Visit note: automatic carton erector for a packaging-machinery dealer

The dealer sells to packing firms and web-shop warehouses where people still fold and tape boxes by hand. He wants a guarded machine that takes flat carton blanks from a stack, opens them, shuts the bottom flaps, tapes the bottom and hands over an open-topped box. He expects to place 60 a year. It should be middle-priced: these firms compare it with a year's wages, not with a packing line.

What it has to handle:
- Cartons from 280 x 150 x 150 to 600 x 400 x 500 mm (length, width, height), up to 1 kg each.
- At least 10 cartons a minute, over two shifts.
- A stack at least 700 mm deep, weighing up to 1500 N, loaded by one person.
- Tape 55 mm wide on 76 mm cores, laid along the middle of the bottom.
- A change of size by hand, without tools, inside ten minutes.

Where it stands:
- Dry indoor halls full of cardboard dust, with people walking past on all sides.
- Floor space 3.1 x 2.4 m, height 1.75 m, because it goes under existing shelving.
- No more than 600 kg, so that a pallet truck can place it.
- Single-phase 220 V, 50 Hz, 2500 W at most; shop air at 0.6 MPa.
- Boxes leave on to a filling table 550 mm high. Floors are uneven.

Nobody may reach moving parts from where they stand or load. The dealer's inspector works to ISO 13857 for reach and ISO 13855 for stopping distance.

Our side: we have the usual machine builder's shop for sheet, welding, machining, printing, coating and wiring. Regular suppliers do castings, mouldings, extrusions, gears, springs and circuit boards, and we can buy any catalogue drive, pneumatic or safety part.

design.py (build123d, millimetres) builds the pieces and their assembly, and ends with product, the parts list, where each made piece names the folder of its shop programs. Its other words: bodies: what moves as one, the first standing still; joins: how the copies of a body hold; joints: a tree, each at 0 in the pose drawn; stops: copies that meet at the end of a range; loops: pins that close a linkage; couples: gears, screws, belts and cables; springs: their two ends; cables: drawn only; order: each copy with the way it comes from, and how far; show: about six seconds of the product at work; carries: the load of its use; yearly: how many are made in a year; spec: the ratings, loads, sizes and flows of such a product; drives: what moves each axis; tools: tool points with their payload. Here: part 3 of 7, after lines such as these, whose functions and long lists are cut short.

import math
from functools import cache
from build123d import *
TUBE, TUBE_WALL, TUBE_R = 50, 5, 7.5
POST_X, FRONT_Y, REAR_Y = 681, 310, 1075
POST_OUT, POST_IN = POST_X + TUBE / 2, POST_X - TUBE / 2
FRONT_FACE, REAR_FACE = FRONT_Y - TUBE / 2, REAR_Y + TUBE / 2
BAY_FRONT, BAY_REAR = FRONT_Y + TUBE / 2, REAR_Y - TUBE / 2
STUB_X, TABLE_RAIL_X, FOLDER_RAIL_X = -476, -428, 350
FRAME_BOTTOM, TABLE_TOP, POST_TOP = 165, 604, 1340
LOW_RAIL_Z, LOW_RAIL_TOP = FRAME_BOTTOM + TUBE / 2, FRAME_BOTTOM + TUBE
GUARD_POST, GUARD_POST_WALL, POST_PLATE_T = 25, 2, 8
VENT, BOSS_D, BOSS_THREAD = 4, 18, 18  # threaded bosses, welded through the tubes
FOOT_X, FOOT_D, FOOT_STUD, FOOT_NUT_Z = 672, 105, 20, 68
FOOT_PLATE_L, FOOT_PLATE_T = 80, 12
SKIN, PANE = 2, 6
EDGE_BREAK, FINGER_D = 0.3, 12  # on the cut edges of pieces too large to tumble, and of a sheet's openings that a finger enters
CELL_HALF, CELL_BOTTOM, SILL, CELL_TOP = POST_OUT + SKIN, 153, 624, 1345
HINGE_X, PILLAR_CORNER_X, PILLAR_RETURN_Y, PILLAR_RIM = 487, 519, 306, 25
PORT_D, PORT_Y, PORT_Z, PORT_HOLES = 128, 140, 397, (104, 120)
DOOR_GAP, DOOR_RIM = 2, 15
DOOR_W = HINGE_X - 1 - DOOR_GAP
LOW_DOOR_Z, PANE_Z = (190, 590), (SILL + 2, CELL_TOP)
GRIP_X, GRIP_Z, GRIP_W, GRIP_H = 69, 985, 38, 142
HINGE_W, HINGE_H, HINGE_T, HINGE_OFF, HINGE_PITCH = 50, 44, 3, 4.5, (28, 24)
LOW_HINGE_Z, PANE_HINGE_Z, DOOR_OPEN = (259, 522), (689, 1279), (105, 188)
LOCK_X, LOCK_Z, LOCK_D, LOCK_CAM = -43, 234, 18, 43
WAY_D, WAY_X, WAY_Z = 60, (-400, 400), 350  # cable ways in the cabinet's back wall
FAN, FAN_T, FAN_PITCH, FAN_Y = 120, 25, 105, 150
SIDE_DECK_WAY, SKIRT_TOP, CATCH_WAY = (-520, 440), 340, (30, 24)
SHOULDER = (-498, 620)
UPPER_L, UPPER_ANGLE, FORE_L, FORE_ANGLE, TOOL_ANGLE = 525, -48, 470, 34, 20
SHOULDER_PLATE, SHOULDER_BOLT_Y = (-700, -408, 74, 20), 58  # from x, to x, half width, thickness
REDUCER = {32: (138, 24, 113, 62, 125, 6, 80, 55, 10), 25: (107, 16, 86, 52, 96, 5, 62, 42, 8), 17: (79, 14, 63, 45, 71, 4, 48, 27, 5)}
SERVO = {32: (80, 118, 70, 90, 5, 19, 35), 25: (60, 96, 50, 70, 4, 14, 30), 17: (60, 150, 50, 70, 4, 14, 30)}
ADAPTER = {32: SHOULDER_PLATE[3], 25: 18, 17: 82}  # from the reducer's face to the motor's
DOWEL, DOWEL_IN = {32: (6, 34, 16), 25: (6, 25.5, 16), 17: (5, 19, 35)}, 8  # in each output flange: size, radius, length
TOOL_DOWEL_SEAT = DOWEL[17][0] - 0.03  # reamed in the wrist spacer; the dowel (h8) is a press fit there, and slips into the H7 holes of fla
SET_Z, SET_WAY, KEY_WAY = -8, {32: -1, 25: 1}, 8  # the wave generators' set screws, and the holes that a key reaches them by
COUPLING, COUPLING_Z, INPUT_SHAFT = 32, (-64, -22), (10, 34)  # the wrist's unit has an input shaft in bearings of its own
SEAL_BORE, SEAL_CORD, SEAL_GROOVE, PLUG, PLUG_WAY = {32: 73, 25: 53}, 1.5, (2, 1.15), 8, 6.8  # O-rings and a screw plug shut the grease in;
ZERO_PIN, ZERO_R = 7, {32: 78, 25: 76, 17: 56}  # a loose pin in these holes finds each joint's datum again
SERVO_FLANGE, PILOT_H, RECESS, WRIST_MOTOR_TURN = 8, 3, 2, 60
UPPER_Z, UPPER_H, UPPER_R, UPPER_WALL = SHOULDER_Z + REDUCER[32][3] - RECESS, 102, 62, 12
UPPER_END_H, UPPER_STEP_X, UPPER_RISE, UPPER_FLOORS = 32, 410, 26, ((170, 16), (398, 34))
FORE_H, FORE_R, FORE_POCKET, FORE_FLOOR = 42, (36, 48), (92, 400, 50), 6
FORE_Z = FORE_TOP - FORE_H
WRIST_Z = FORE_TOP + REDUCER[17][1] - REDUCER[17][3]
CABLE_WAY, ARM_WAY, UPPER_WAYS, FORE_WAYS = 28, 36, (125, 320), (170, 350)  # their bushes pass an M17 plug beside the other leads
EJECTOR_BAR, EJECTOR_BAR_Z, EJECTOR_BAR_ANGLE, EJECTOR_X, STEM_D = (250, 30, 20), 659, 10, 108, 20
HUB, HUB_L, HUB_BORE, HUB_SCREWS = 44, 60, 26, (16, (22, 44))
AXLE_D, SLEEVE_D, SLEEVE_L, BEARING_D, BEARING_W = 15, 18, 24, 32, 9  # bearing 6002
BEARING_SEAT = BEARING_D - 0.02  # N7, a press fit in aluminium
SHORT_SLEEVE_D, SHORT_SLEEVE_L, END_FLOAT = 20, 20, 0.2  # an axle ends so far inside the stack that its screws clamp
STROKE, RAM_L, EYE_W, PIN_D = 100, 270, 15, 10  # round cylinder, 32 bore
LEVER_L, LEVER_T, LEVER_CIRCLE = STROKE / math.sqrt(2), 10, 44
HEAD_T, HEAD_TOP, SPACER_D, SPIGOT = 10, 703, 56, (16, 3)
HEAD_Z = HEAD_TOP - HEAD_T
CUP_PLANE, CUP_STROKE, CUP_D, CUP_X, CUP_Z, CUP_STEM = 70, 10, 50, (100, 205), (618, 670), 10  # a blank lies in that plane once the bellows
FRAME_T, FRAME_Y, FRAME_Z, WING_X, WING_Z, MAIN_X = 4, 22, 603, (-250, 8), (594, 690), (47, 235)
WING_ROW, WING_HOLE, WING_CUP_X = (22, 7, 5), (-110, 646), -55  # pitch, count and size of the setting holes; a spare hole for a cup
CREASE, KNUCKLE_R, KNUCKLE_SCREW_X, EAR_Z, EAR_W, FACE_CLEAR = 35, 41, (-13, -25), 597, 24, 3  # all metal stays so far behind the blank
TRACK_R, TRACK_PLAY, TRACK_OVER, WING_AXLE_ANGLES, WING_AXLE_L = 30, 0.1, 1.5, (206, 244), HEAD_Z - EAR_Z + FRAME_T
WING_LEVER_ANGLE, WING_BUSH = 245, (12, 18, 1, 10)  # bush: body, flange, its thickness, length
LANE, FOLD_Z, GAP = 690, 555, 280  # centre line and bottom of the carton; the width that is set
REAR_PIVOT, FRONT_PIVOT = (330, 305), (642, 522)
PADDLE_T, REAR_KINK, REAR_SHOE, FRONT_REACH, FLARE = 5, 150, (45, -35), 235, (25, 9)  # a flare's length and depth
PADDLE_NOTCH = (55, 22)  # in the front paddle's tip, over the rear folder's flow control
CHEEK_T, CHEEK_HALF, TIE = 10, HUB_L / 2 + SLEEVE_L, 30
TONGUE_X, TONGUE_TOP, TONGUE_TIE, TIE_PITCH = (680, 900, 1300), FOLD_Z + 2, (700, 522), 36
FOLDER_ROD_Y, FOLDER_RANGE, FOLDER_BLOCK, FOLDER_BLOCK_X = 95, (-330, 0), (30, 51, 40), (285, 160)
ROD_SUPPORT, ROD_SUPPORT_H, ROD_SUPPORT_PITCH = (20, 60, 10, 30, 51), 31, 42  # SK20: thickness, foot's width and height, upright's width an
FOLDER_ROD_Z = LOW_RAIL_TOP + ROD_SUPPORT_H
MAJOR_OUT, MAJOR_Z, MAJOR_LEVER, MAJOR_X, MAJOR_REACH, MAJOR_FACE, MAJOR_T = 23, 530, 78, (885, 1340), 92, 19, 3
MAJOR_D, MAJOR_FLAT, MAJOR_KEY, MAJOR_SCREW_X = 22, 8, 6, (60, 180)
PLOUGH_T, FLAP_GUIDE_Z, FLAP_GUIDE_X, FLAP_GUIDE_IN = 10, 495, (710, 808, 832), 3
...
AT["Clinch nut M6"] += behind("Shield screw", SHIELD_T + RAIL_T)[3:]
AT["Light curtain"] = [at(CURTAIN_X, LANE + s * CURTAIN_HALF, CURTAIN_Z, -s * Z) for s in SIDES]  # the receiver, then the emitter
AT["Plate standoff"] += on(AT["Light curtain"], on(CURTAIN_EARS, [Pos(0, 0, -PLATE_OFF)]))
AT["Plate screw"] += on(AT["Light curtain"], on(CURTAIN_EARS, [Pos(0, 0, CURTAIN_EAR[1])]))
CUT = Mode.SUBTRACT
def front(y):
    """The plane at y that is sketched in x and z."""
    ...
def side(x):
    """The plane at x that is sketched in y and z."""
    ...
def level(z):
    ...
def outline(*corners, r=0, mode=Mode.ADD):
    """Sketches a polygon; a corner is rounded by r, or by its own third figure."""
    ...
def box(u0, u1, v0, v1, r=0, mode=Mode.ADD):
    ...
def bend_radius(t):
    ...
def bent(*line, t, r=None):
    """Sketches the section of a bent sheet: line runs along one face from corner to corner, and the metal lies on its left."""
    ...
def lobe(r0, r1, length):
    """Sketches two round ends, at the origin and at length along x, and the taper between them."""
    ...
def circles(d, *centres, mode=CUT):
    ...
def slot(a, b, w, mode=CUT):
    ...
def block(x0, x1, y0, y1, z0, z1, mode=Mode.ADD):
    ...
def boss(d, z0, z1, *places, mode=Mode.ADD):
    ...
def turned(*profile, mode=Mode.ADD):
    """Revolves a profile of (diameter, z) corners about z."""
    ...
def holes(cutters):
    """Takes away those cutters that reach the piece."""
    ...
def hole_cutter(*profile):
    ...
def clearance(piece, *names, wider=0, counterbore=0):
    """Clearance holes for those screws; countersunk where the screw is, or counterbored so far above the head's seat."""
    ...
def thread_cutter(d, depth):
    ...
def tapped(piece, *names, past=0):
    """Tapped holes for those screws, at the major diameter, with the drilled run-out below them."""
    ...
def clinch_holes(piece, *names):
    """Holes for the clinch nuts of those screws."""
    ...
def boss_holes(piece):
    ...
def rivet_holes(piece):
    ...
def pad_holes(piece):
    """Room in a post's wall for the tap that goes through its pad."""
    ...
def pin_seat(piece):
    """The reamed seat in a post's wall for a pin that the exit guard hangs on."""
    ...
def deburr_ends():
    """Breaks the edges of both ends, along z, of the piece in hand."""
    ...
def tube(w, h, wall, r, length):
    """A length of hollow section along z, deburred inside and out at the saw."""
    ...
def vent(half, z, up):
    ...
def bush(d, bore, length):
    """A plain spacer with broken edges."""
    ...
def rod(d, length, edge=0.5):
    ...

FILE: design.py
def bevel(edge, *faces):
    """The wedge that breaks the square edge between two faces; it runs out where a flange begins."""
    spot = edge.position_at(0)
    a, b = (face.normal_at(spot) * EDGE_BREAK for face in faces)
    section = Face(Wire.make_polygon([spot + a - 2 * b, spot + b - 2 * a, spot + a + b]))
    if edge.geom_type == GeomType.LINE:
        return Solid.extrude(section, edge.position_at(1) - spot)
    return Solid.revolve(section, math.degrees(edge.length / edge.radius), Axis(edge.arc_center, (spot - edge.arc_center).cross(edge.tangent_at(0))))


def brushed(sheet):
    """That sheet with its cut edges broken on both faces; the holes for screws and clinch nuts stay square."""
    with BuildPart() as p:
        add(sheet)
        beside = {}
        for face in p.faces():
            for edge in face.edges():
                beside.setdefault(edge, []).append(face)
        skin, bevels = list(p.faces().sort_by(SortBy.AREA)[-2:]), []
        for face in skin:  # both faces of the sheet, followed round its bends
            for edge in (e for wire in face.wires() if wire.length > math.pi * FINGER_D - 0.1 for e in wire.edges()):
                other, spot = next(f for f in beside[edge] if f != face), edge.position_at(0.5)
                angle = round(face.normal_at(spot).get_angle(other.normal_at(spot)))
                if angle == 90:
                    bevels.append(bevel(edge, face, other))
                elif angle == 0 and other not in skin:
                    skin.append(other)
        add(bevels, mode=CUT)
    p.part.unbrushed = sheet  # what the laser, brake and drill make
    return p.part


# ================================================================ made pieces: welded frame
@cache
def make_left_front_post():
    with BuildPart() as p:
        tube(TUBE, TUBE, TUBE_WALL, TUBE_R, POST_TOP - FRAME_BOTTOM)
        tapped("Left front post", "Guard screw", "Panel screw")
    return p.part


@cache
def make_right_front_post():
    with BuildPart() as p:
        tube(TUBE, TUBE, TUBE_WALL, TUBE_R, POST_TOP - FRAME_BOTTOM)
        boss_holes("Right front post")
        tapped("Right front post", "Lift rail screw", "Panel screw")
        pin_seat("Right front post")
    return p.part


@cache
def make_left_rear_post():
    with BuildPart() as p:
        tube(TUBE, TUBE, TUBE_WALL, TUBE_R, TABLE_TOP - FRAME_BOTTOM)
        tapped("Left rear post", "Panel screw")
    return p.part


@cache
def make_right_rear_post():
    with BuildPart() as p:
        tube(TUBE, TUBE, TUBE_WALL, TUBE_R, NECK_TOP - NECK - FRAME_BOTTOM)
        boss_holes("Right rear post")
        tapped("Right rear post", "Lift rail screw", "Shield screw", "Panel screw")
        pin_seat("Right rear post")
        pad_holes("Right rear post")
        boss(CABLE_WAY, -6, 1, at(0, -TUBE / 2, SILL - FRAME_BOTTOM, -Y), mode=CUT)  # the screen's cables climb inside the post
    return p.part


@cache
def make_stub_post():
    with BuildPart() as p:
        tube(TUBE, TUBE, TUBE_WALL, TUBE_R, TABLE_TOP - TUBE - LOW_RAIL_TOP)
        pad_holes("Stub post")
    return p.part


@cache
def make_long_rail():
    with BuildPart() as p:
        tube(TUBE, TUBE, TUBE_WALL, TUBE_R, 2 * POST_IN)
        vent(TUBE / 2, POST_IN, -Y)
    return p.part


@cache
def make_cross_rail():
    with BuildPart() as p:
        tube(TUBE, TUBE, TUBE_WALL, TUBE_R, BAY_REAR - BAY_FRONT)
        tapped("Cross rail", "Tie screw")
    return p.part


@cache
def make_rod_rail():
    with BuildPart() as p:
        tube(TUBE, TUBE, TUBE_WALL, TUBE_R, BAY_REAR - BAY_FRONT)
        tapped("Rod rail", "Rod support screw")
    return p.part


@cache
def make_table_rail():
    with BuildPart() as p:
        tube(TUBE, TUBE, TUBE_WALL, TUBE_R, BAY_REAR - BAY_FRONT)
        boss_holes("Table rail")
    return p.part


@cache
def make_short_rail():
    length = TABLE_RAIL_X + TUBE / 2 + POST_IN - SKIN
    with BuildPart() as p:
        tube(TUBE, TUBE, TUBE_WALL, TUBE_R, length)
        vent(TUBE / 2, length / 2, -Y)
    return p.part


@cache
def make_jack_arm():
    """Stands out behind the frame, and bears the screw that lifts the magazine."""
    with BuildPart() as p:
        tube(TUBE, TUBE, TUBE_WALL, TUBE_R, JACK[1] + TUBE - REAR_FACE)
        axis = AT["Jack arm"][0].inverse() * AT["Jack screw"][0]
        boss(JACK_WAY[0], -TUBE_WALL, 0, axis, mode=CUT)
        boss(JACK_WAY[1], -TUBE, TUBE_WALL - TUBE, axis, mode=CUT)
        tapped("Jack arm", "Flange bearing screw")
    return p.part


@cache
def make_threaded_boss():
    """Welded through both walls of a tube, so that a bolt clamps solid steel."""
    with BuildPart() as p:
        axle(TUBE, BOSS_D, 10, BOSS_THREAD)
    return p.part


@cache
def make_guard_post():
    with BuildPart() as p:
        tube(GUARD_POST, GUARD_POST, GUARD_POST_WALL, 2 * GUARD_POST_WALL, CELL_TOP - TABLE_TOP - POST_PLATE_T)
        rivet_holes("Guard post")
    return p.part


@cache
def make_post_plate():
    """Welded all round on the left rear post; the guard post stands on it."""
    with BuildPart() as p:
        with BuildSketch():
            RectangleRounded(TUBE, TUBE, 2 * GUARD_POST_WALL)
        extrude(amount=POST_PLATE_T)
    return p.part


@cache
def make_rail_pad():
    """Welded to a rear post. Both pads are then milled and tapped in one set-up, so that the magazine's profile rails lie parallel."""
    with BuildPart() as p:
        block(-PAD_W / 2, PAD_W / 2, 0, PAD_T, 0, MAG_GUIDE_L)
        tapped("Rail pad", "Magazine guide screw")
    return p.part


@cache
def make_foot_plate():
    with BuildPart() as p:
        with BuildSketch():
            box(POST_OUT - FOOT_X - FOOT_PLATE_L, POST_OUT - FOOT_X, -TUBE / 2, TUBE / 2, TUBE_R)
            circles(FOOT_STUD)
        extrude(amount=FOOT_PLATE_T)
    return p.part


@cache
def make_screen_neck():
    """Carries the screen box on the right rear post; its cables pass from the post into the box."""
    with BuildPart() as p:
        tube(NECK, NECK, TUBE_WALL, TUBE_R, NECK_X[1] - NECK_X[0] - 2 * SKIN)
        tapped("Screen neck", "Neck screw")
        back = AT["Screen neck"][0].inverse()
        boss(CABLE_WAY, -6, 1, back * at(POST_X, REAR_Y, NECK_TOP - NECK, -Z), mode=CUT)
        boss(CABLE_WAY + 10, -6, 1, back * at(POST_X, NECK_Y + NECK / 2, NECK_Z, Y), mode=CUT)  # two fingers guide the lead round the corner
    return p.part


@cache
def make_post_cap():
    with BuildPart() as p:
        with BuildSketch():
            RectangleRounded(TUBE - 2, TUBE - 2, TUBE_R - 1)
        extrude(amount=SKIN)
    return p.part


@cache
def make_rail_cap():
    """Closes what the front rail leaves open of the inner table rail."""
    with BuildPart() as p:
        with BuildSketch():
            outline((1 - TUBE / 2, 0, TUBE_R - 1), (TUBE / 2 - 1, 0, TUBE_R - 1), (TUBE / 2 - 1, SILL - SKIN - TABLE_TOP), (1 - TUBE / 2, SILL - SKIN - TABLE_TOP), r=1)
        extrude(amount=SKIN)
    return p.part


@cache
def make_neck_cap():
    with BuildPart() as p:
        with BuildSketch():
            RectangleRounded(NECK, NECK, TUBE_R)
        extrude(amount=SKIN)
    return p.part

@cache
def make_screw_bracket():
    """Welded to the right front post; the lift screw hangs from it."""
    x, y = LIFT_SCREW
    with BuildPart() as p:
        with BuildSketch():
            outline((POST_IN, FRONT_FACE + 2, 0), (POST_IN, BAY_FRONT - 2, 0), (x + 42, BAY_FRONT + 15), (x + 42, y + 28), (x - 42, y + 28), (x - 42, BAY_FRONT), (x + 10, FRONT_FACE + 2), r=8)
            circles(SCREW_D + 2, LIFT_SCREW)
        extrude(amount=LIFT_TOP_T)
        tapped("Screw bracket", "Flange bearing screw", past=6)
    return p.part


# ================================================================ made pieces: skin and doors
def pillar(name, s):
    """A corner pillar: a hinge strip, the slanted face with its port, a return on the post and a rim at the top."""
    corner, post = Vector(s * PILLAR_CORNER_X, 0), Vector(s * CELL_HALF, FRONT_FACE)
    run = (post - corner).normalized()
    inward = s * Z.cross(run)
    with BuildPart() as p:
        with BuildSketch(level(CELL_BOTTOM)):
            bent(*[(s * (HINGE_X + 1), 0), (corner.X, 0), (post.X, post.Y), (post.X, PILLAR_RETURN_Y)][::s], t=SKIN)
        extrude(amount=CELL_TOP - CELL_BOTTOM)
        with BuildSketch(Plane(corner + run * 6, x_dir=inward, z_dir=inward.cross(Z))):
            bent((PILLAR_RIM, CELL_TOP + 2 * SKIN), (0, CELL_TOP + 2 * SKIN), (0, CELL_TOP - 10), t=SKIN)
        extrude(amount=(post - corner).length - 12, dir=run)
        with BuildSketch(Plane(corner + run * (PORT_Y / run.Y) + Z * PORT_Z, x_dir=run, z_dir=inward)):
            Circle(PORT_D / 2)
            with GridLocations(*PORT_HOLES, 2, 2):
                Circle(CLEAR[4] / 2)
        extrude(amount=2 * SKIN, both=True, mode=CUT)
        if s > 0:  # the support plate takes the return's place
            with BuildSketch(Plane(post - run * 5, x_dir=run, z_dir=-inward)):
                box(0, 40, 0, SUPPORT_TOP + 10)
            extrude(amount=40, both=True, mode=CUT)
        clinch_holes(name, "Hinge screw")
    return p.part


@cache
def make_left_pillar():
    return brushed(pillar("Left pillar", -1))


@cache
def make_right_pillar():
    return brushed(pillar("Right pillar", 1))

@cache
def make_cabinet_pan():
    """The cabinet's front lip, floor and back wall."""
    with BuildPart() as p:
        with BuildSketch(side(0)):
            bent((0, LOW_DOOR_Z[0] - DOOR_GAP), (0, CELL_BOTTOM), (FRONT_FACE, CELL_BOTTOM), (FRONT_FACE, SILL - 2 * SKIN), t=SKIN)
        extrude(amount=HINGE_X + 1, both=True)
        with BuildSketch(front(FRONT_FACE)):
            box(-POST_X, POST_X, FRAME_BOTTOM, SILL - 2 * SKIN)
        extrude(amount=SKIN, dir=-Y)
        boss(WAY_D, -1, SKIN + 1, *AT["Grommet"][:2], mode=CUT)
        boss(STANDOFF_D, -1, SKIN + 1, *AT["Plate standoff"][:4], mode=CUT)  # clinch standoffs M5
        rivet_holes("Cabinet pan")
    return brushed(p.part)


@cache
def make_cabinet_wall():
    with BuildPart() as p:
        with BuildSketch(side(0)):
            box(SKIN, FRONT_FACE - SKIN, CELL_BOTTOM, SILL - SKIN)
            for k in range(-4, 5):  # air slots behind the pillar's port, too narrow for a finger
                slot((FAN_Y - 42, PORT_Z + 11 * k), (FAN_Y + 42, PORT_Z + 11 * k), 6)
            with Locations((FAN_Y, PORT_Z)), GridLocations(FAN_PITCH, FAN_PITCH, 2, 2):
                Circle(CLINCH[4][0] / 2, mode=CUT)
        extrude(amount=SKIN / 2, both=True)
    return brushed(p.part)


@cache
def make_deck():
    """The sill under the blue doors and the cabinet's roof."""
    half = ((PILLAR_CORNER_X - 1, 2 * SKIN), (CELL_HALF - 10, FRONT_FACE - 9), (POST_IN - 2, FRONT_FACE - 9), (POST_IN - 2, BAY_FRONT - 10))
    with BuildPart() as p:
        with BuildSketch(level(SILL - SKIN)):
            outline(*half, *((-x, y) for x, y in half[::-1]))
            circles(8, CATCH_WAY)  # for the door switch's lead
        extrude(amount=SKIN)
        with BuildSketch(side(0)):
            bent((10, SILL), (0, SILL), (0, LOW_DOOR_Z[1] + DOOR_GAP), t=SKIN)
        extrude(amount=HINGE_X, both=True)
        clinch_holes("Deck", "Catch screw")
    return brushed(p.part)


@cache
def make_side_deck():
    with BuildPart() as p:
        with BuildSketch(level(TABLE_TOP)):
            outline((-POST_OUT, BAY_FRONT + 2), (TABLE_RAIL_X + TUBE / 2, BAY_FRONT + 2), (TABLE_RAIL_X + TUBE / 2, REAR_FACE), (6 - POST_IN, REAR_FACE), (6 - POST_IN, BAY_REAR - 6), (-POST_OUT, BAY_REAR - 6), r=3)
            with Locations(SHOULDER):
                RectangleRounded(SERVO[32][0] + 6, SERVO[32][0] + 50, 6, mode=CUT)
            circles(WAY_D, SIDE_DECK_WAY)
        extrude(amount=SKIN)
        clearance("Side deck", "Shoulder bolt")
    return brushed(p.part)


@cache
def make_left_panel():
    with BuildPart() as p:
        with BuildSketch(side(-CELL_HALF)):
            box(PILLAR_RETURN_Y + 2, REAR_FACE, CELL_BOTTOM, TABLE_TOP + SKIN, 3)
        extrude(amount=SKIN)
        clearance("Left panel", "Panel screw", wider=1)
    return brushed(p.part)


@cache
def make_rear_panel():
    """Takes the mains inlet, the isolator and the air regulator."""
    with BuildPart() as p:
        with BuildSketch(front(REAR_FACE)):
            box(*REAR_PANEL_X, LOW_RAIL_Z, TABLE_TOP - TUBE / 2, 3)
            circles(BUTTON_D + 0.5, ISOLATOR_AT, INLET_AT)
            circles(CABLE_WAY, (REGULATOR_AT[0], REGULATOR_AT[1] + 21))
        extrude(amount=SKIN, dir=Y)
        rivet_holes("Rear panel")
        clearance("Rear panel", "Mains box screw")
    return brushed(p.part)


@cache
def make_floor_pan():
    """Keeps hands out of the folders from below."""
    notch = POST_OUT - FOOT_PLATE_L - 4
    half = ((notch, FRONT_Y), (notch, BAY_FRONT + 4), (POST_X, BAY_FRONT + 4), (POST_X, BAY_REAR - 4), (notch, BAY_REAR - 4), (notch, REAR_Y))
    with BuildPart() as p:
        with BuildSketch(level(FRAME_BOTTOM - SKIN)):
            outline(*half, *((-x, y) for x, y in half[::-1]), r=3)
        extrude(amount=SKIN)
    return brushed(p.part)


@cache
def make_rear_skirt():
    """Closes the cell below the magazine's mouth."""
    x0, x1 = STUB_X + TUBE / 2 + 3, POST_X - GUSSET_OFF - 6
    with BuildPart() as p:
        with BuildSketch(side(x0)):
            bent((REAR_FACE + SKIN, LOW_RAIL_Z), (REAR_FACE + SKIN, SKIRT_TOP), (REAR_FACE - 23, SKIRT_TOP), t=SKIN)
        extrude(amount=x1 - x0)
        block(JACK[0] - TUBE / 2 - 5, JACK[0] + TUBE / 2 + 5, REAR_FACE, REAR_FACE + SKIN, LOW_RAIL_Z, LOW_RAIL_TOP + 5, CUT)
    return brushed(p.part)


@cache
def make_end_guard():
    with BuildPart() as p:
        with BuildSketch(side(-POST_OUT - PANE)):
            box(PILLAR_RETURN_Y + 2, REAR_FACE, TABLE_TOP + 2 * SKIN, CELL_TOP, 3)
        extrude(amount=PANE)
        clearance("End guard", "Guard screw", wider=1.5)
    return p.part


def lower_door(name):
    w, h, corner = DOOR_W / 2, (LOW_DOOR_Z[1] - LOW_DOOR_Z[0]) / 2, 2 * SKIN + 0.5
    with BuildPart() as p:
        with BuildSketch():
            bent((-w, DOOR_RIM), (-w, 0), (w, 0), (w, DOOR_RIM), t=SKIN)
        extrude(amount=h - corner, both=True)
        with BuildSketch(side(0)):
            bent((DOOR_RIM, h), (0, h), (0, -h), (DOOR_RIM, -h), t=SKIN)
        extrude(amount=w - corner, both=True)
        clinch_holes(name, "Hinge screw")
        if name == "Left lower door":
            boss(LOCK_D + 0.4, -SKIN - 1, 1, AT[name][0].inverse() * AT["Lock barrel"][0], mode=CUT)
    return p.part


@cache
def make_left_lower_door():
    return brushed(lower_door("Left lower door"))


@cache
def make_right_lower_door():
    return brushed(lower_door("Right lower door"))


@cache
def make_door_stop():
    """Both lower doors shut on it, and the lock's cam drops behind it."""
    with BuildPart() as p:
        with BuildSketch(front(0)):
            outline((-70, 0, 0), (70, 0, 0), (70, 46), (-70, 46), r=5)
        extrude(amount=SKIN, dir=Y)
    return p.part


@cache
def make_door_tab():
    """Lies behind the locked door and keeps the other one shut."""
    with BuildPart() as p:
        with BuildSketch(front(0)):
            box(-16, 0, -40, 40, 3)
        extrude(amount=SKIN, dir=Y)
    return p.part


@cache
def make_lock_cam():
    with BuildPart() as p:
        with BuildSketch():
            lobe(9, 7, LOCK_CAM - 7)
            Rectangle(7.2, 7.2, mode=CUT)
        extrude(amount=SKIN)
    return p.part


@cache
def make_blue_door():
    with BuildPart() as p:
        with BuildSketch(front(0)):
            box(0, DOOR_W, *PANE_Z, 2)
            with Locations((GRIP_X - DOOR_GAP, GRIP_Z)):
                SlotOverall(GRIP_H, GRIP_W, rotation=90, mode=CUT)
            circles(CLEAR[4], *((HINGE_X - DOOR_GAP - HINGE_PITCH[0] / 2, z + k * HINGE_PITCH[1] / 2) for z in PANE_HINGE_Z for k in SIDES))
        extrude(amount=PANE / 2, both=True)
        clearance("Blue door", "Striker screw")
    return p.part


# ================================================================ made pieces: arm
def seat(d, top, bottom, *places, lead=0.5):
    """A bore that locates, with a lead-in at its mouth (the end called top)."""
    step = math.copysign(lead, bottom - top)
    holes([place * hole_cutter((d + 2 * lead, top - step), (d + 2 * lead, top), (d, top + step), (d, bottom)) for place in places or [HOME]])


def dowel_hole(piece, size, d=None):
    """Reamed for the dowel in that reducer's output flange: to its size, or to d."""
    d, length = d or DOWEL[size][0], DOWEL[size][2]
    holes([AT[piece][0].inverse() * DOWELS[size] * hole_cutter((d, 0), (d, length + 7), (0, length + 7 + 0.3 * d))])


def grease_room(piece, size, top):
    """An O-ring's groove in each face of the plate between a reducer and its servo, and the plugged hole for the set screw's key."""
    (width, depth), bore = SEAL_GROOVE, SEAL_BORE[size]
    for z in (top - depth, top - ADAPTER[size]):
        turned((bore, z), (bore + 2 * width, z), (bore + 2 * width, z + depth), (bore, z + depth), mode=CUT)
    boss(PLUG_WAY, 0, REDUCER[size][0], at(0, 0, top + SET_Z, Y), mode=CUT)
    tapped(piece, "Grease plug")


def shoulder_blank():
    """The shoulder plate as it is cut."""
    x0, x1, half, t = SHOULDER_PLATE
    with BuildPart() as p:
        with BuildSketch():
            box(x0 - SHOULDER[0], x1 - SHOULDER[0], -half, half, 10)
            circles(SERVO[32][2])
        extrude(amount=t)
    return p.part


@cache
def make_shoulder_plate():
    """One bore centres the reducer above and the servo below."""
    t = SHOULDER_PLATE[3]
    with BuildPart() as p:
        add(shoulder_blank())
        seat(SERVO[32][2], t, 0)
        clearance("Shoulder plate", "Shoulder bolt")
        tapped("Shoulder plate", "Shoulder reducer screw", past=10)
        tapped("Shoulder plate", "Shoulder servo screw")
        grease_room("Shoulder plate", 32, t)
        boss(ZERO_PIN, 0, t, Pos(*polar(ZERO_R[32], UPPER_ANGLE)), mode=CUT)
    return p.part


@cache
def make_upper_arm():
    inner = UPPER_R - UPPER_WALL
    with BuildPart() as p:
        with BuildSketch():
            lobe(UPPER_R, UPPER_R, UPPER_L)
        extrude(amount=UPPER_H)
        chamfer(p.edges().group_by(Axis.Z)[-1], EDGE_BREAK)
        with BuildSketch(front(0)):  # the underside rises toward the elbow, where the forearm swings under it
            outline((UPPER_R, 0), (UPPER_STEP_X, UPPER_RISE), (UPPER_STEP_X, UPPER_H - UPPER_END_H), (UPPER_L + 2 * UPPER_R, UPPER_H - UPPER_END_H), (UPPER_L + 2 * UPPER_R, 0))
        extrude(amount=2 * UPPER_R, both=True, mode=CUT)
        for end, floor in UPPER_FLOORS:
            with BuildSketch(level(floor)):
                outline((-inner, -inner, inner), (end, -inner), (end, inner), (-inner, inner, inner), r=16)
            extrude(amount=UPPER_H, mode=CUT)
        seat(REDUCER[32][6], 0, RECESS)
        seat(REDUCER[25][2], UPPER_H, 0, Pos(UPPER_L, 0))
        boss(ARM_WAY, -1, UPPER_H / 2, Pos(UPPER_WAYS[0], 0), mode=CUT)
        boss(ARM_WAY, -UPPER_WALL - 1, 1, at(UPPER_WAYS[1], UPPER_R, UPPER_H / 2, Y), mode=CUT)
        boss(ZERO_PIN, 0, UPPER_H / 2, Pos(ZERO_R[32], 0), mode=CUT)
        dowel_hole("Upper arm", 32)
        clearance("Upper arm", "Upper arm screw")
        tapped("Upper arm", "Upper cover screw", "Elbow reducer screw")
    return p.part


@cache
def make_upper_arm_cover():
    with BuildPart() as p:
        with BuildSketch():
            outline((-UPPER_R, -UPPER_R, UPPER_R), (UPPER_STEP_X, -UPPER_R), (UPPER_STEP_X, UPPER_R), (-UPPER_R, UPPER_R, UPPER_R), r=8)
        extrude(amount=SKIN)
        clearance("Upper arm cover", "Upper cover screw")
    return brushed(p.part)


@cache
def make_elbow_adapter():
    d, pilot, t = REDUCER[25][0], SERVO[25][2], ADAPTER[25]
    with BuildPart() as p:
        turned((pilot + 1, 0), (d - 1, 0), (d, -0.5), (d, 1 - t), (d - 2, -t), (pilot + 1, -t), (pilot, 0.5 - t), (pilot, -0.5))
        grease_room("Elbow adapter", 25, 0)
        clearance("Elbow adapter", "Elbow reducer screw", counterbore=6)
        tapped("Elbow adapter", "Elbow servo screw", past=10)
    return p.part


@cache
def make_forearm():
    x0, x1, width = FORE_POCKET
    with BuildPart() as p:
        with BuildSketch():
            lobe(*FORE_R, FORE_L)
        extrude(amount=FORE_H)
        deburr_ends()
        with BuildSketch():
            box(x0, x1, -width / 2, width / 2, 12)
        extrude(amount=FORE_H - FORE_FLOOR, mode=CUT)
        seat(REDUCER[25][6], FORE_H, FORE_H - RECESS)
        seat(REDUCER[17][2], FORE_H, 0, Pos(FORE_L, 0))
        boss(CABLE_WAY, 0, FORE_R[1] + 1, *(at(x, 0, (FORE_H - FORE_FLOOR) / 2, Y) for x in FORE_WAYS), mode=CUT)
        boss(ZERO_PIN, 0, FORE_H, Pos(ZERO_R[25], 0), Pos(FORE_L - ZERO_R[17], 0), mode=CUT)  # a pin in the first meets the upper arm's side, one in the second enters the tool head
        dowel_hole("Forearm", 25)
        clearance("Forearm", "Forearm screw", counterbore=14)
        clearance("Forearm", "Wrist reducer screw")
        tapped("Forearm", "Forearm cover screw", "Ejector bar screw")
    return p.part


@cache
def make_forearm_cover():
    x0, x1, width = FORE_POCKET
    with BuildPart() as p:
        with BuildSketch():
            box(x0 - 8, x1 + 8, -width / 2 - 12, width / 2 + 12, 12)
        extrude(amount=SKIN)
        clearance("Forearm cover", "Forearm cover screw")
    return brushed(p.part)


@cache
def make_wrist_bell():
    """Stands between the wrist's reducer and its servo, round the coupling."""
    d, pilot, t, waist = REDUCER[17][0] + 1, SERVO[17][2], ADAPTER[17], 62
    with BuildPart() as p:
        turned((pilot + 1, 0), (d - 1, 0), (d, -0.5), (d, -16), (waist, -25), (waist, 22 - t), (d, 13 - t), (d, 0.5 - t), (d - 1, -t), (pilot + 1, -t), (pilot, 0.5 - t), (pilot, -0.5))
        boss(KEY_WAY, 0, d, *(at(10, 0, z - s * 9, Y) for s, z in zip(SIDES, COUPLING_Z)), mode=CUT)  # for a key to the coupling's clamp screws
        tapped("Wrist bell", "Wrist reducer screw", "Wrist servo screw")
    return p.part


@cache
def make_wrist_spacer():
    """Its socket centres it on the reducer, its spigot centres the tool head, and the dowel that is pressed through it clocks all three."""
    h, socket, (d, length) = WRIST_Z - HEAD_TOP, REDUCER[17][6], SPIGOT
    with BuildPart() as p:
        turned((0, -length), (d - 1, -length), (d, 0.5 - length), (d, 0), (SPACER_D - 1, 0), (SPACER_D, 0.5), (SPACER_D, h + RECESS), (socket + 1, h + RECESS), (socket, h + RECESS - 0.5), (socket, h), (0, h))
        dowel_hole("Wrist spacer", 17, TOOL_DOWEL_SEAT)
        clearance("Wrist spacer", "Tool screw")
    return p.part


@cache
def make_ejector_bar():
    length, w, h = EJECTOR_BAR
    with BuildPart() as p:
        with BuildSketch():
            Rectangle(length, w)
            circles(10, *((s * EJECTOR_X, 0) for s in SIDES))
        extrude(amount=h)
        clearance("Ejector bar", "Ejector bar screw", counterbore=10)
    return p.part


@cache
def make_ejector_stem():
    with BuildPart() as p:
        bush(STEM_D, CLEAR[8], FORE_Z - EJECTOR_BAR_Z - EJECTOR_BAR[2])
    return p.part


# ================================================================ made pieces: tool and swing units
@cache
def make_tool_head():
    """Carries the main cup frame along x, the wing's axles in front and the wing's cylinder behind."""
    x, y, _ = point(AT["Tool head"][0].inverse() * AT["Pin spacer"][0])
    nose = CUP_PLANE - FACE_CLEAR
    with BuildPart() as p:
        with BuildSketch():
            outline((MAIN_X[1], 27), (55, 27, 15), (22, nose), (-4, nose), (-30, 15, 25), (-30, -30, 25), (-10, -72, 15), (x - 10, y - 22, 12), (x + 22, y - 10, 12), (58, -70, 30), (75, -16, 15), (MAIN_X[1], -16), r=8)
            circles(8, *WING_AXLES)
            circles(SPIGOT[0])
            circles(ZERO_PIN, (0, -ZERO_R[17]))
        extrude(amount=HEAD_T)
        dowel_hole("Tool head", 17)
        clearance("Tool head", "Tool screw", "Spacer screw")
        tapped("Tool head", "Cup frame screw", "Tool valve screw", past=4)
    return brushed(p.part)


@cache
def make_main_cup_frame():
    y, nose, (a, b) = FRAME_Y + FRAME_T, CUP_PLANE - FACE_CLEAR, WING_AXLES
    with BuildPart() as p:
        with BuildSketch(side(MAIN_X[0])):
            bent((y, FRAME_Z), (y, HEAD_Z), (-14, HEAD_Z), t=FRAME_T)
        extrude(amount=MAIN_X[1] - MAIN_X[0])
        with BuildSketch(side(MAIN_X[0])):  # the ear that steadies the wing's axles
            bent((nose, EAR_Z), (y, EAR_Z), (y, FRAME_Z + 10), t=FRAME_T)
        extrude(amount=EAR_W)
        with BuildSketch(level(EAR_Z)):
            outline((MAIN_X[0], nose, 0), (a.X - 10, nose), (a.X - 10, b.Y + 7), (b.X - 8, b.Y - 10), (MAIN_X[0], b.Y - 10, 0), r=6)
            circles(PIN_D, a, b)
        extrude(amount=-FRAME_T)
        with BuildSketch(front(FRAME_Y)):
            circles(CUP_STEM + 0.5, *((x, z) for x in CUP_X for z in CUP_Z), mode=Mode.ADD)
            circles(WING_ROW[2], *((MAIN_X[0] + dx, z) for dx, z in ((12, 662), (69, 662), (176, 662))), mode=Mode.ADD)
        extrude(amount=FRAME_T, dir=Y, mode=CUT)
        clearance("Main cup frame", "Cup frame screw")
    return p.part


@cache
def make_wing_plate():
    """Its two cups hold the blank's short panel, and its quarter turn draws that square about the crease."""
    pitch, count, d = WING_ROW
    with BuildPart() as p:
        with BuildSketch(front(FRAME_Y)):
            box(*WING_X, *WING_Z, 3)
            outline((WING_X[0] + 10, FRAME_Z + 17, 30), (WING_X[0] + 66, FRAME_Z + 17), (WING_X[0] + 66, FRAME_Z + 62), (WING_X[0] + 10, FRAME_Z + 62), r=4, mode=CUT)
            circles(CUP_STEM + 0.5, WING_HOLE, *((WING_CUP_X, z) for z in CUP_Z))
            circles(d, *((WING_X[0] + 12 + k * pitch, z) for k in range(count) for z in (FRAME_Z + 8, WING_Z[1] - 8)))
        extrude(amount=FRAME_T, dir=Y)
        clearance("Wing plate", "Knuckle screw")
    return p.part


@cache
def knuckle_blank(lever):
    """Reaches from the wing plate round behind the crease."""
    face, end, nose, hinge = FRAME_Y + FRAME_T, KNUCKLE_SCREW_X[1] - 6, CUP_PLANE - FACE_CLEAR, Vector(CREASE, CUP_PLANE)
    with BuildPart() as p:
        with BuildSketch():
            circles(2 * KNUCKLE_R, hinge, mode=Mode.ADD)
            box(CREASE, CREASE + KNUCKLE_R + 1, FRAME_Y, nose, mode=Mode.INTERSECT)
            fillet(vertices().sort_by(Axis.X)[-1], 3)
            outline((end, face), (WING_X[1], face), (CREASE, CUP_PLANE - KNUCKLE_R), (CREASE, nose), (CREASE - KNUCKLE_R, nose, 10), (end, face + 18, 4))
            if lever:
                pin = hinge + Vector(*polar(LEVER_L, WING_LEVER_ANGLE))
                slot((pin.X, pin.Y), (CREASE - 11, face + 6), 22, Mode.ADD)
                box(end, WING_X[1] + 1, FRAME_Y - 1, face, mode=CUT)
                circles(8, pin)
        extrude(amount=LEVER_T)
    return p.part


def knuckle(name, lever):
    first, last = WING_AXLE_ANGLES[0] - TRACK_OVER, WING_AXLE_ANGLES[1] + 90 + TRACK_OVER
    with BuildPart() as p:
        add(knuckle_blank(lever))
        with BuildSketch():
            SlotArc(Edge.make_three_point_arc(*(Vector(CREASE, CUP_PLANE) + Vector(*polar(TRACK_R, a)) for a in (first, (first + last) / 2, last))), WING_BUSH[0] + TRACK_PLAY)
        extrude(amount=LEVER_T, mode=CUT)
        tapped(name, "Knuckle screw")
    return p.part


@cache
def make_wing_knuckle():
    return knuckle("Wing knuckle", False)


@cache
def make_wing_lever():
    return knuckle("Wing lever", True)


def bearing_seats(length):
    """Seats for a 6002 in both ends of a hub that reaches from z = 0 down."""
    boss(HUB_BORE + 2, -length, 0, mode=CUT)
    seat(BEARING_SEAT, 0, -BEARING_W)
    seat(BEARING_SEAT, -length, BEARING_W - length)


@cache
def make_swing_hub():
    with BuildPart() as p:
        with BuildSketch():
            Rectangle(HUB, HUB)
        extrude(amount=-HUB_L)
        bearing_seats(HUB_L)
        tapped("Swing hub", "Lever screw", "Paddle screw")
    return p.part


@cache
def make_swing_lever():
    """Eight holes let it stand on the hub at any eighth of a turn."""
    with BuildPart() as p:
        with BuildSketch():
            lobe(30, 13, LEVER_L)
            circles(HUB_BORE + 2)
            circles(8, (LEVER_L, 0))
            with PolarLocations(LEVER_CIRCLE / 2, 8):
                Circle(CLEAR[5] / 2, mode=CUT)
        extrude(amount=LEVER_T)
    return p.part


def axle(length, d=AXLE_D, thread=8, depth=18):
    """A round bar, tapped in both ends."""
    rod(d, length)
    add([at(0, 0, length) * thread_cutter(thread, depth), at(0, 0, 0, -Z) * thread_cutter(thread, depth)], mode=CUT)


@cache
def make_folder_axle():
    with BuildPart() as p:
        axle(HUB_L + 2 * SLEEVE_L - 2 * END_FLOAT)
    return p.part


@cache
def make_sleeve():
    with BuildPart() as p:
        bush(SLEEVE_D, AXLE_D + 0.1, SLEEVE_L)
    return p.part


@cache
def make_short_sleeve():
    with BuildPart() as p:
        bush(SHORT_SLEEVE_D, AXLE_D + 0.1, SHORT_SLEEVE_L)
    return p.part


@cache
def make_hub_spacer():
    """Stands between two inner rings, so that the axle's screws do not clamp through the balls."""
    with BuildPart() as p:
        bush(SHORT_SLEEVE_D, AXLE_D + 0.1, HUB_L - 2 * BEARING_W)
    return p.part


@cache
def make_idler_spacer():
    with BuildPart() as p:
        bush(SHORT_SLEEVE_D, AXLE_D + 0.1, IDLER_L - 2 * BEARING_W)
    return p.part


@cache
def make_pin_spacer():
    """Tapped through: a screw clamps it to its plate, and the cylinder's pin seats on its other end."""
    with BuildPart() as p:
        bush(SLEEVE_D, 8, SLEEVE_L)
    return p.part


# ================================================================ made pieces: flap folders
@cache
def make_rear_paddle():
    """Lies below the hanging flaps as the blank comes by, and swings up behind the carton."""
    top, reach = HUB / 2 + PADDLE_T, FOLD_Z - REAR_PIVOT[1]
    with BuildPart() as p:
        with BuildSketch():
            bent((HUB / 2 + 2, top), (-REAR_KINK, top), *((-reach, y) for y in REAR_SHOE), t=PADDLE_T)
        extrude(amount=-HUB_L)
        clearance("Rear paddle", "Paddle screw")
    return p.part


@cache
def make_front_paddle():
    """Raised, it carries both minor flaps to the tongue; its tip leads the rear one on."""
    top, face = HUB / 2 + PADDLE_T, FOLD_Z - FRONT_PIVOT[1]
    with BuildPart() as p:
        with BuildSketch():
            bent((HUB / 2 + 2, top), (-face, top), (-face, FLARE[0] - FRONT_REACH), (FLARE[1] - face, -FRONT_REACH), t=PADDLE_T)
        extrude(amount=-HUB_L)
        with BuildSketch(side(0)):
            box(-2 * FRONT_REACH, PADDLE_NOTCH[0] - FRONT_REACH, -PADDLE_NOTCH[1], HUB_L, 8)
        extrude(amount=-HUB, mode=CUT)
        clearance("Front paddle", "Paddle screw")
    return p.part


@cache
def make_folder_cheek():
    """Carries the front folder and the tongue."""
    (x, _, z), (front_x, front_z), left, right = AT["Pin spacer"][2].position, FRONT_PIVOT, TIES[0][0] - 18, TONGUE_TIE[0] + 16
    with BuildPart() as p:
        with BuildSketch(front(0)):
            outline((left, LOW_RAIL_TOP + 1, 4), (POST_OUT + 1, LOW_RAIL_TOP + 1, 4), (POST_OUT + 1, LOW_RAIL_Z - 18, 4), (POST_OUT + 40, LOW_RAIL_Z - 18), (x + 16, z - 14), (x + 16, z + 16), (right, 400), (right, front_z + 20),
                    (front_x - 22, front_z + 20), (front_x - 22, front_z - 40), (left, 400, 30), r=10)
            circles(CLEAR[8], (x, z))
        extrude(amount=CHEEK_T / 2, both=True)
        clearance("Folder cheek", "Cheek screw")
    return brushed(p.part)


@cache
def make_slide_cheek():
    """Carries the rear folder and its cylinder."""
    (x, _, z), (rear_x, rear_z), left = AT["Pin spacer"][1].position, REAR_PIVOT, FOLDER_BLOCK_X[1] - FOLDER_BLOCK[0] / 2
    low, high = (FOLDER_ROD_Z + s * (FOLDER_BLOCK[2] / 2 + 2) for s in SIDES)
    with BuildPart() as p:
        with BuildSketch(front(0)):
            outline((left, low), (rear_x + 100, low), (x + 14, z - 20), (x + 14, z + 20), (rear_x + 70, z + 24, 30), (rear_x + 20, rear_z + 22), (rear_x - 20, rear_z + 22), (rear_x - 80, high, 30), (left, high), r=6)
            circles(CLEAR[8], (x, z))
        extrude(amount=CHEEK_T / 2, both=True)
        clearance("Slide cheek", "Cheek screw", "Folder slide screw")
    return brushed(p.part)


@cache
def make_folder_slide():
    """A star knob in its top clamps it on the rod."""
    length, w, h = FOLDER_BLOCK
    inner = CHEEK_HALF + CHEEK_T - FOLDER_ROD_Y
    with BuildPart() as p:
        block(-length / 2, length / 2, inner, inner + w, -h / 2, h / 2)
        boss(ROD_D + 0.1, -length, length, at(0, 0, 0, X), mode=CUT)
        boss(8, 0, h, mode=CUT)
        tapped("Folder slide", "Folder slide screw")
    return p.part


@cache
def make_folder_rod():
    with BuildPart() as p:
        rod(ROD_D, FOLDER_RAIL_X - TABLE_RAIL_X + ROD_SUPPORT[0])
    return p.part


@cache
def make_cheek_tie():
    with BuildPart() as p:
        with BuildSketch():
            Rectangle(TIE, TIE)
        extrude(amount=2 * CHEEK_HALF)
        tapped("Cheek tie", "Cheek screw")
        clearance("Cheek tie", "Tie screw")
    return p.part


@cache
def make_tongue():
    """Keeps the minor flaps up, on the longest carton too, while the major flaps close under it."""
    root, taper, tip = TONGUE_X
    with BuildPart() as p:
        with BuildSketch(front(0)):
            bent((tip, TONGUE_TOP), (root, TONGUE_TOP), (root, TONGUE_TIE[1] - TIE / 2), t=PADDLE_T)
        extrude(amount=HUB_L / 2, both=True)
        with BuildSketch(level(TONGUE_TOP)):
            for s in SIDES:
                outline((taper, s * HUB_L / 2), (tip, s * 10), (tip, s * HUB_L / 2))
        extrude(amount=-PADDLE_T, mode=CUT)
        tapped("Tongue", "Tie screw")
    return brushed(p.part)


@cache
def make_major_shaft():
    inner, outer = MAJOR_SEATS
    end = outer + BEARING_W + 2
    with BuildPart() as p:
        turned((0, 1), (AXLE_D - 1, 1), (AXLE_D, 1.5), (AXLE_D, inner), (SLEEVE_D + 1, inner), (MAJOR_D, inner + 1.5), (MAJOR_D, outer - 1.5), (SLEEVE_D + 1, outer),
               (AXLE_D, outer), (AXLE_D, end - 0.5), (AXLE_D - 1, end), (0, end))
        block(MAJOR_FLAT, MAJOR_D, -MAJOR_D, MAJOR_D, *MAJOR_FLAT_Z, CUT)
        block(MAJOR_KEY, MAJOR_D, -MAJOR_D, MAJOR_D, 0, LEVER_T + 2, CUT)  # the lever is clamped against a sleeve, not against this step
        tapped("Major shaft", "Major paddle screw", "Major lever screw")
    return p.part


@cache
def make_major_lever():
    with BuildPart() as p:
        with BuildSketch():
            lobe(15, 13, MAJOR_LEVER)
            circles(AXLE_D + 0.2)
            box(-AXLE_D / 2 - 1, -MAJOR_KEY - 0.1, -6, 6)
            circles(8, (MAJOR_LEVER, 0))
        extrude(amount=LEVER_T)
    return p.part


@cache
def make_major_paddle():
    """Its ends are flared; either may lead."""
    top, half, (length, depth) = MAJOR_FLAT + MAJOR_T, (MAJOR_X[1] - MAJOR_X[0]) / 2, FLARE
    with BuildPart() as p:
        with BuildSketch(side(0)):
            bent((MAJOR_FACE, -MAJOR_REACH), (MAJOR_FACE, top), (-10, top), t=MAJOR_T)
        extrude(amount=half - length - 10, both=True)
        with BuildSketch(level(-MAJOR_REACH)):
            bent((half, MAJOR_FACE - depth), (half - length, MAJOR_FACE), (length - half, MAJOR_FACE), (-half, MAJOR_FACE - depth), t=MAJOR_T)
        extrude(amount=MAJOR_REACH - 20)
        clearance("Major paddle", "Major paddle screw")
    return brushed(p.part)


@cache
def make_flap_guide():
    """Turns a major flap that hangs up to 15 degrees outward in, past the bracket and the paddle's end."""
    (nose, root, end), back = FLAP_GUIDE_X, PULLEY_OUT + GEARMOTOR_OFFSET - GEARMOTOR / 2 - 2
    with BuildPart() as p:
        with BuildSketch():
            outline((nose, back, 1), (nose, back - 4, 1), (end - 10, -FLAP_GUIDE_IN, 20), (end, -FLAP_GUIDE_IN, 3), (end, RAIL_OUT), (root, RAIL_OUT), (root, back, 3))
        extrude(amount=PLOUGH_T / 2, both=True)
        tapped("Flap guide", "Plough screw")
    return p.part


@cache
def make_flap_plough():
    """Leans the deepest flaps inward, so that they pass over the second gap rod and screw."""
    nose, root, end = PLOUGH_X
    with BuildPart() as p:
        with BuildSketch():
            outline((nose, 24, 4), (nose, 12, 4), (root + 15, -PLOUGH_IN, 30), (end, -PLOUGH_IN, 5), (end, RAIL_OUT), (root, RAIL_OUT), (root, -20, 20))
        extrude(amount=PLOUGH_T / 2, both=True)
        tapped("Flap plough", "Plough screw")
    return p.part

def bracket(name, *leg):
    """Bears the belt rail and one bearing of the major folder; its origin is the folder's axis."""
    back, top, nose = MAJOR_OUT - RAIL_OUT, RAIL_Z[0] - MAJOR_Z, MAJOR_OUT - 2
    with BuildPart() as p:
        with BuildSketch(side(0)):
            outline((back, top, 0), *leg, (-10, -nose - 2, 15), (nose, -nose - 2, 15), (nose, top, 2))
            circles(BEARING_SEAT)
        extrude(amount=BRACKET_T / 2, both=True)
        tapped(name, "Bracket screw")
        clearance(name, "Long spacer screw")
    return p.part


@cache
def make_rail_bracket():
    back, low = MAJOR_OUT - RAIL_OUT, BRACKET_SCREW_Z[1] - MAJOR_Z - 15
    return bracket("Rail bracket", (back, low, 0), (back + 30, low, 10))

@cache
def make_cylinder_bracket():
    back, (_, y, z) = MAJOR_OUT - RAIL_OUT, point(AT["Cylinder bracket"][0].inverse() * AT["Pin spacer"][3])
    return brushed(bracket("Cylinder bracket", (back, z - 14, 10), (y + 15, z - 14, 10), (y + 20, -90, 40)))


# ================================================================ made pieces: outfeed
def support_plate(name, s):
    y, rim, edge = s * SUPPORT_HALF, s * (SUPPORT_HALF - SUPPORT_RIM), SUPPORT_T + bend_radius(SUPPORT_T)
    x0, x1, top = POST_OUT + edge, SUPPORT_END - edge, SUPPORT_TOP - edge
    with BuildPart() as p:
        with BuildSketch(front(y)):
            outline((x0, SUPPORT_LOW[0]), (x1, SUPPORT_LOW[1]), (x1, top), (x0, top))
            circles(SCREW_D + 2, *GAP_SCREWS)
            if s < 0:
                for z0, z1 in TENSIONER_SLOTS:
                    slot((TENSIONER_X, z0), (TENSIONER_X, z1), CLEAR[6])
                circles(CLEAR[8], SPARE_HOLE)
        extrude(amount=SUPPORT_T, dir=-s * Y)
        with BuildSketch(level(FRAME_BOTTOM)):
            bent(*[(x0 + 10, y), (POST_OUT, y), (POST_OUT, s * (LANE - BAY_FRONT))][::s], t=SUPPORT_T)
        extrude(amount=top - FRAME_BOTTOM)
        with BuildSketch(level(SUPPORT_LOW[1])):
            bent(*[(SUPPORT_END, rim), (SUPPORT_END, y), (x1 - 10, y)][::s], t=SUPPORT_T)
        extrude(amount=top - SUPPORT_LOW[1])
        with BuildSketch(side(x0 + 2)):
            bent(*[(y, top - 10), (y, SUPPORT_TOP), (rim, SUPPORT_TOP)][::s], t=SUPPORT_T)
        extrude(amount=x1 - x0 - 4)
        clearance(name, "Support bolt", "End plate screw", "Gap rod screw")
        tapped(name, "Flange bearing screw", "Near box screw", "Station screw")
    return p.part


@cache
def make_near_support_plate():
    return brushed(support_plate("Near support plate", -1))


@cache
def make_far_support_plate():
    return brushed(support_plate("Far support plate", 1))


@cache
def make_end_plate():
    """Joins the support plates and carries the tape box."""
    half, low, top = SUPPORT_HALF - 8, SUPPORT_LOW[1] + 4, TAPE_BOX_Z[1]
    with BuildPart() as p:
        with BuildSketch(side(SUPPORT_END)):
            outline((-half, low), (half, low), (half, top), (END_DIP_HALF + 15, top), (END_DIP_HALF, END_DIP), (-END_DIP_HALF, END_DIP), (-END_DIP_HALF - 15, top), (-half, top), r=4)
        extrude(amount=SUPPORT_T)
        tapped("End plate", "End plate screw", "Tape box screw")
    return brushed(p.part)


@cache
def make_gap_rod():
    with BuildPart() as p:
        axle(2 * (SUPPORT_HALF - SUPPORT_T), ROD_D, depth=20)
    return p.part


@cache
def make_chain_tensioner():
    with BuildPart() as p:
        rod(TENSIONER_D, CHAIN_Y + CHAIN_W + 2 - SUPPORT_Y - SUPPORT_T)
        tapped("Chain tensioner", "Tensioner screw", past=10)
    return p.part


@cache
def make_carrier():
    (x0, x1), (first, second) = CARRIER_X, GAP_SCREWS
    with BuildPart() as p:
        with BuildSketch(front(0)):
            outline((x0, first[1] - 36), (GAP_RODS[0][0], first[1] - 22), (GAP_RODS[1][0], second[1] - 44), (x1, second[1] - 34), (x1, CARRIER_TOP), (x0, CARRIER_TOP),
                    (x0, FLAP_GUIDE_Z + 15), (FLAP_GUIDE_X[1] - 4, FLAP_GUIDE_Z + 15), (FLAP_GUIDE_X[1] - 4, FLAP_GUIDE_Z - 15), (x0, FLAP_GUIDE_Z - 15), r=6)
            outline((x0 + 80, 345), (PLOUGH_X[1] - 20, PLOUGH_Z + 12), (x1 - 80, PLOUGH_Z + 12), (x1 - 80, CARRIER_TOP - 70), (x0 + 80, CARRIER_TOP - 70), r=25, mode=CUT)
            circles(SCREW_D + 2, *GAP_SCREWS)
            circles(BUSH_WAY, *GAP_RODS)
        extrude(amount=CARRIER_T / 2, both=True)
        clearance("Carrier", "Bracket screw", "Plough screw")
        tapped("Carrier", "Rail screw", "Nut screw", "Bush screw", past=2)
    return brushed(p.part)


def belt_rail(name, s):
    """A channel that opens toward the lane; its origin lies on the belt's face."""
    with BuildPart() as p:
        with BuildSketch(side(RAIL_X[0])):
            bent(*[(s * RAIL_LIP, RAIL_Z[0]), (s * RAIL_OUT, RAIL_Z[0]), (s * RAIL_OUT, RAIL_Z[1]), (s * RAIL_LIP, RAIL_Z[1])][::s], t=RAIL_T)
        extrude(amount=RAIL_X[1] - RAIL_X[0])
        for z, width in ((RAIL_Z[0], CLEAR[8]), (RAIL_Z[1] - RAIL_T, SLOT_SLEEVE[1] + 0.5)):  # the take-up screws draw the idler back in these slots
            with BuildSketch(level(z)):
                slot(*((PULLEY_X[1] + dx, s * PULLEY_OUT) for dx in TAKE_UP), width, Mode.ADD)
            extrude(amount=RAIL_T, mode=CUT)
        boss(36, RAIL_Z[0], RAIL_Z[0] + RAIL_T, Pos(PULLEY_X[0], s * PULLEY_OUT), mode=CUT)
        boss(8, -RAIL_T, 0, *(at(x, s * RAIL_OUT, z, s * Y) for x, z in RAIL_HOLES), mode=CUT)
        with BuildSketch(level(RAIL_Z[1])):  # takes the lane shield's tab
            edge = AT["Lane shield"][SIDES.index(s)].position.Y - out(s)
            box(RAIL_X[0] - RAIL_T, LANE_SHIELD_X + SHIELD_T + LANE_TAB_PLAY, edge + LANE_TAB[0] - LANE_TAB_PLAY, edge + LANE_TAB[1] + LANE_TAB_PLAY)
        extrude(amount=-RAIL_T, mode=CUT)
        clearance(name, "Rail screw", "Belt stay screw", "Stub screw")
        clinch_holes(name, "Belt motor screw", "Far box screw", "Shield screw")
    return p.part


@cache
def make_near_belt_rail():
    return brushed(belt_rail("Near belt rail", -1))


@cache
def make_far_belt_rail():
    return brushed(belt_rail("Far belt rail", 1))


def crowned(low, length=PULLEY_L):
    """A pulley's face, from its lower edge up."""
    top, end = low + length, PULLEY_D - CROWN
    return (end - 2, low), (end, low + 1), (PULLEY_D, low + CROWN_L), (PULLEY_D, top - CROWN_L), (end, top - 1), (end - 2, top)


@cache
def make_drive_pulley():
    """Keyed on the gear motor's shaft; a bearing in its top takes half of the belt's pull."""
    low = RAIL_MID - PULLEY_L / 2 - RAIL_Z[0] - RAIL_T - 2
    top = low + PULLEY_L
    with BuildPart() as p:
        turned((JOURNAL + 1, 0), (PULLEY_HUB_D - 1, 0), (PULLEY_HUB_D, 0.5), (PULLEY_HUB_D, low), *crowned(low), (HUB_BORE + 2, top), (HUB_BORE + 2, PULLEY_HUB), (JOURNAL, PULLEY_HUB), (JOURNAL, 0.5))
        seat(BEARING_SEAT, top, top - BEARING_W)
        block(0, JOURNAL / 2 + KEY_DEPTH, -KEY_W / 2, KEY_W / 2, 0, PULLEY_HUB, CUT)  # keyway 5 x 5, DIN 6885
        boss(6, -12, 2, AT["Drive pulley"][0].inverse() * AT["Pulley set screw"][0], mode=CUT)
    return p.part


@cache
def make_idler_pulley():
    with BuildPart() as p:
        turned((0, -IDLER_L), *crowned(-IDLER_L, IDLER_L), (0, 0))
        bearing_seats(IDLER_L)
    return p.part


@cache
def make_idler_axle():
    with BuildPart() as p:
        axle(YOKE_H - 2 * YOKE_T - 2 * END_FLOAT, depth=16)
    return p.part


@cache
def make_idler_yoke():
    """Two screws draw it back, to tension and track the belt; its back stands 4 off the belt and its lip 1, and two tabs carry the nip's filler."""
    (x0, x1), half, lane = YOKE_X, YOKE_H / 2, RAIL_LIP - PULLEY_OUT
    with BuildPart() as p:
        with BuildSketch(front(lane + 12)):
            bent((x0, -half), (x1, -half), (x1, half), (x0, half), t=YOKE_T)
        extrude(amount=RAIL_OUT - RAIL_LIP - 20, dir=Y)
        with BuildSketch():
            bent((YOKE_LIP, lane), (x1, lane), (x1, lane + 20), t=YOKE_T)
        extrude(amount=half - 12, both=True)
        for s, (first, *_) in FILLER_SCREW_X.items():
            with BuildSketch(level(s * half)):
                outline((first - 7, lane), (x0 - 8, lane), (x0, lane + 12, 0), (x0, 20, 0), (first - 7, FILLER_Y[1] + 3), r=4)
            extrude(amount=-s * YOKE_T)
        clearance("Idler yoke", "Idler screw", "Filler screw")
        tapped("Idler yoke", "Take-up screw")
    return p.part


@cache
def make_nip_filler():
    """Fills the wedge where the belt runs on to the idler, 2 off the one and 3 off the other, and moves with the take-up."""
    (back, shoulder, nose), (face, far) = FILLER_X, FILLER_Y
    with BuildPart() as p:
        with BuildSketch():
            outline((back, face), (nose, face), (nose, face + FILLER_NOSE), (shoulder, far), (back, far))
        extrude(amount=YOKE_H / 2 - YOKE_T, both=True)
        tapped("Nip filler", "Filler screw")
    return p.part


@cache
def make_rail_end():
    """Welded in; it shuts the rail's end and bears the take-up screws."""
    with BuildPart() as p:
        with BuildSketch(side(0)):
            box(RAIL_LIP - PULLEY_OUT, RAIL_OUT - RAIL_T - PULLEY_OUT, -RAIL_IN / 2, RAIL_IN / 2, 5)
        extrude(amount=YOKE_T / 2, both=True)
        clearance("Rail end", "Take-up screw")
    return p.part


@cache
def make_pulley_stub():
    with BuildPart() as p:
        rod(AXLE_D, SLEEVE_L + BEARING_W)
        tapped("Pulley stub", "Stub screw")
    return p.part


@cache
def make_belt_stay():
    with BuildPart() as p:
        with BuildSketch():
            Rectangle(STAY, STAY)
        extrude(amount=RAIL_IN)
        tapped("Belt stay", "Belt stay screw")
        tapped("Belt stay", "Wear strip screw", past=4)
    return p.part


@cache
def make_wear_strip():
    """Backs the belt's working run; of steel, like the rail, so that warmth does not bow it."""
    with BuildPart() as p:
        with BuildSketch():
            box(*WEAR_X, -BELT_W / 2 + 5, BELT_W / 2 - 5, 5)
        extrude(amount=WEAR_T)
        clearance("Wear strip", "Wear strip screw")
    return brushed(p.part)
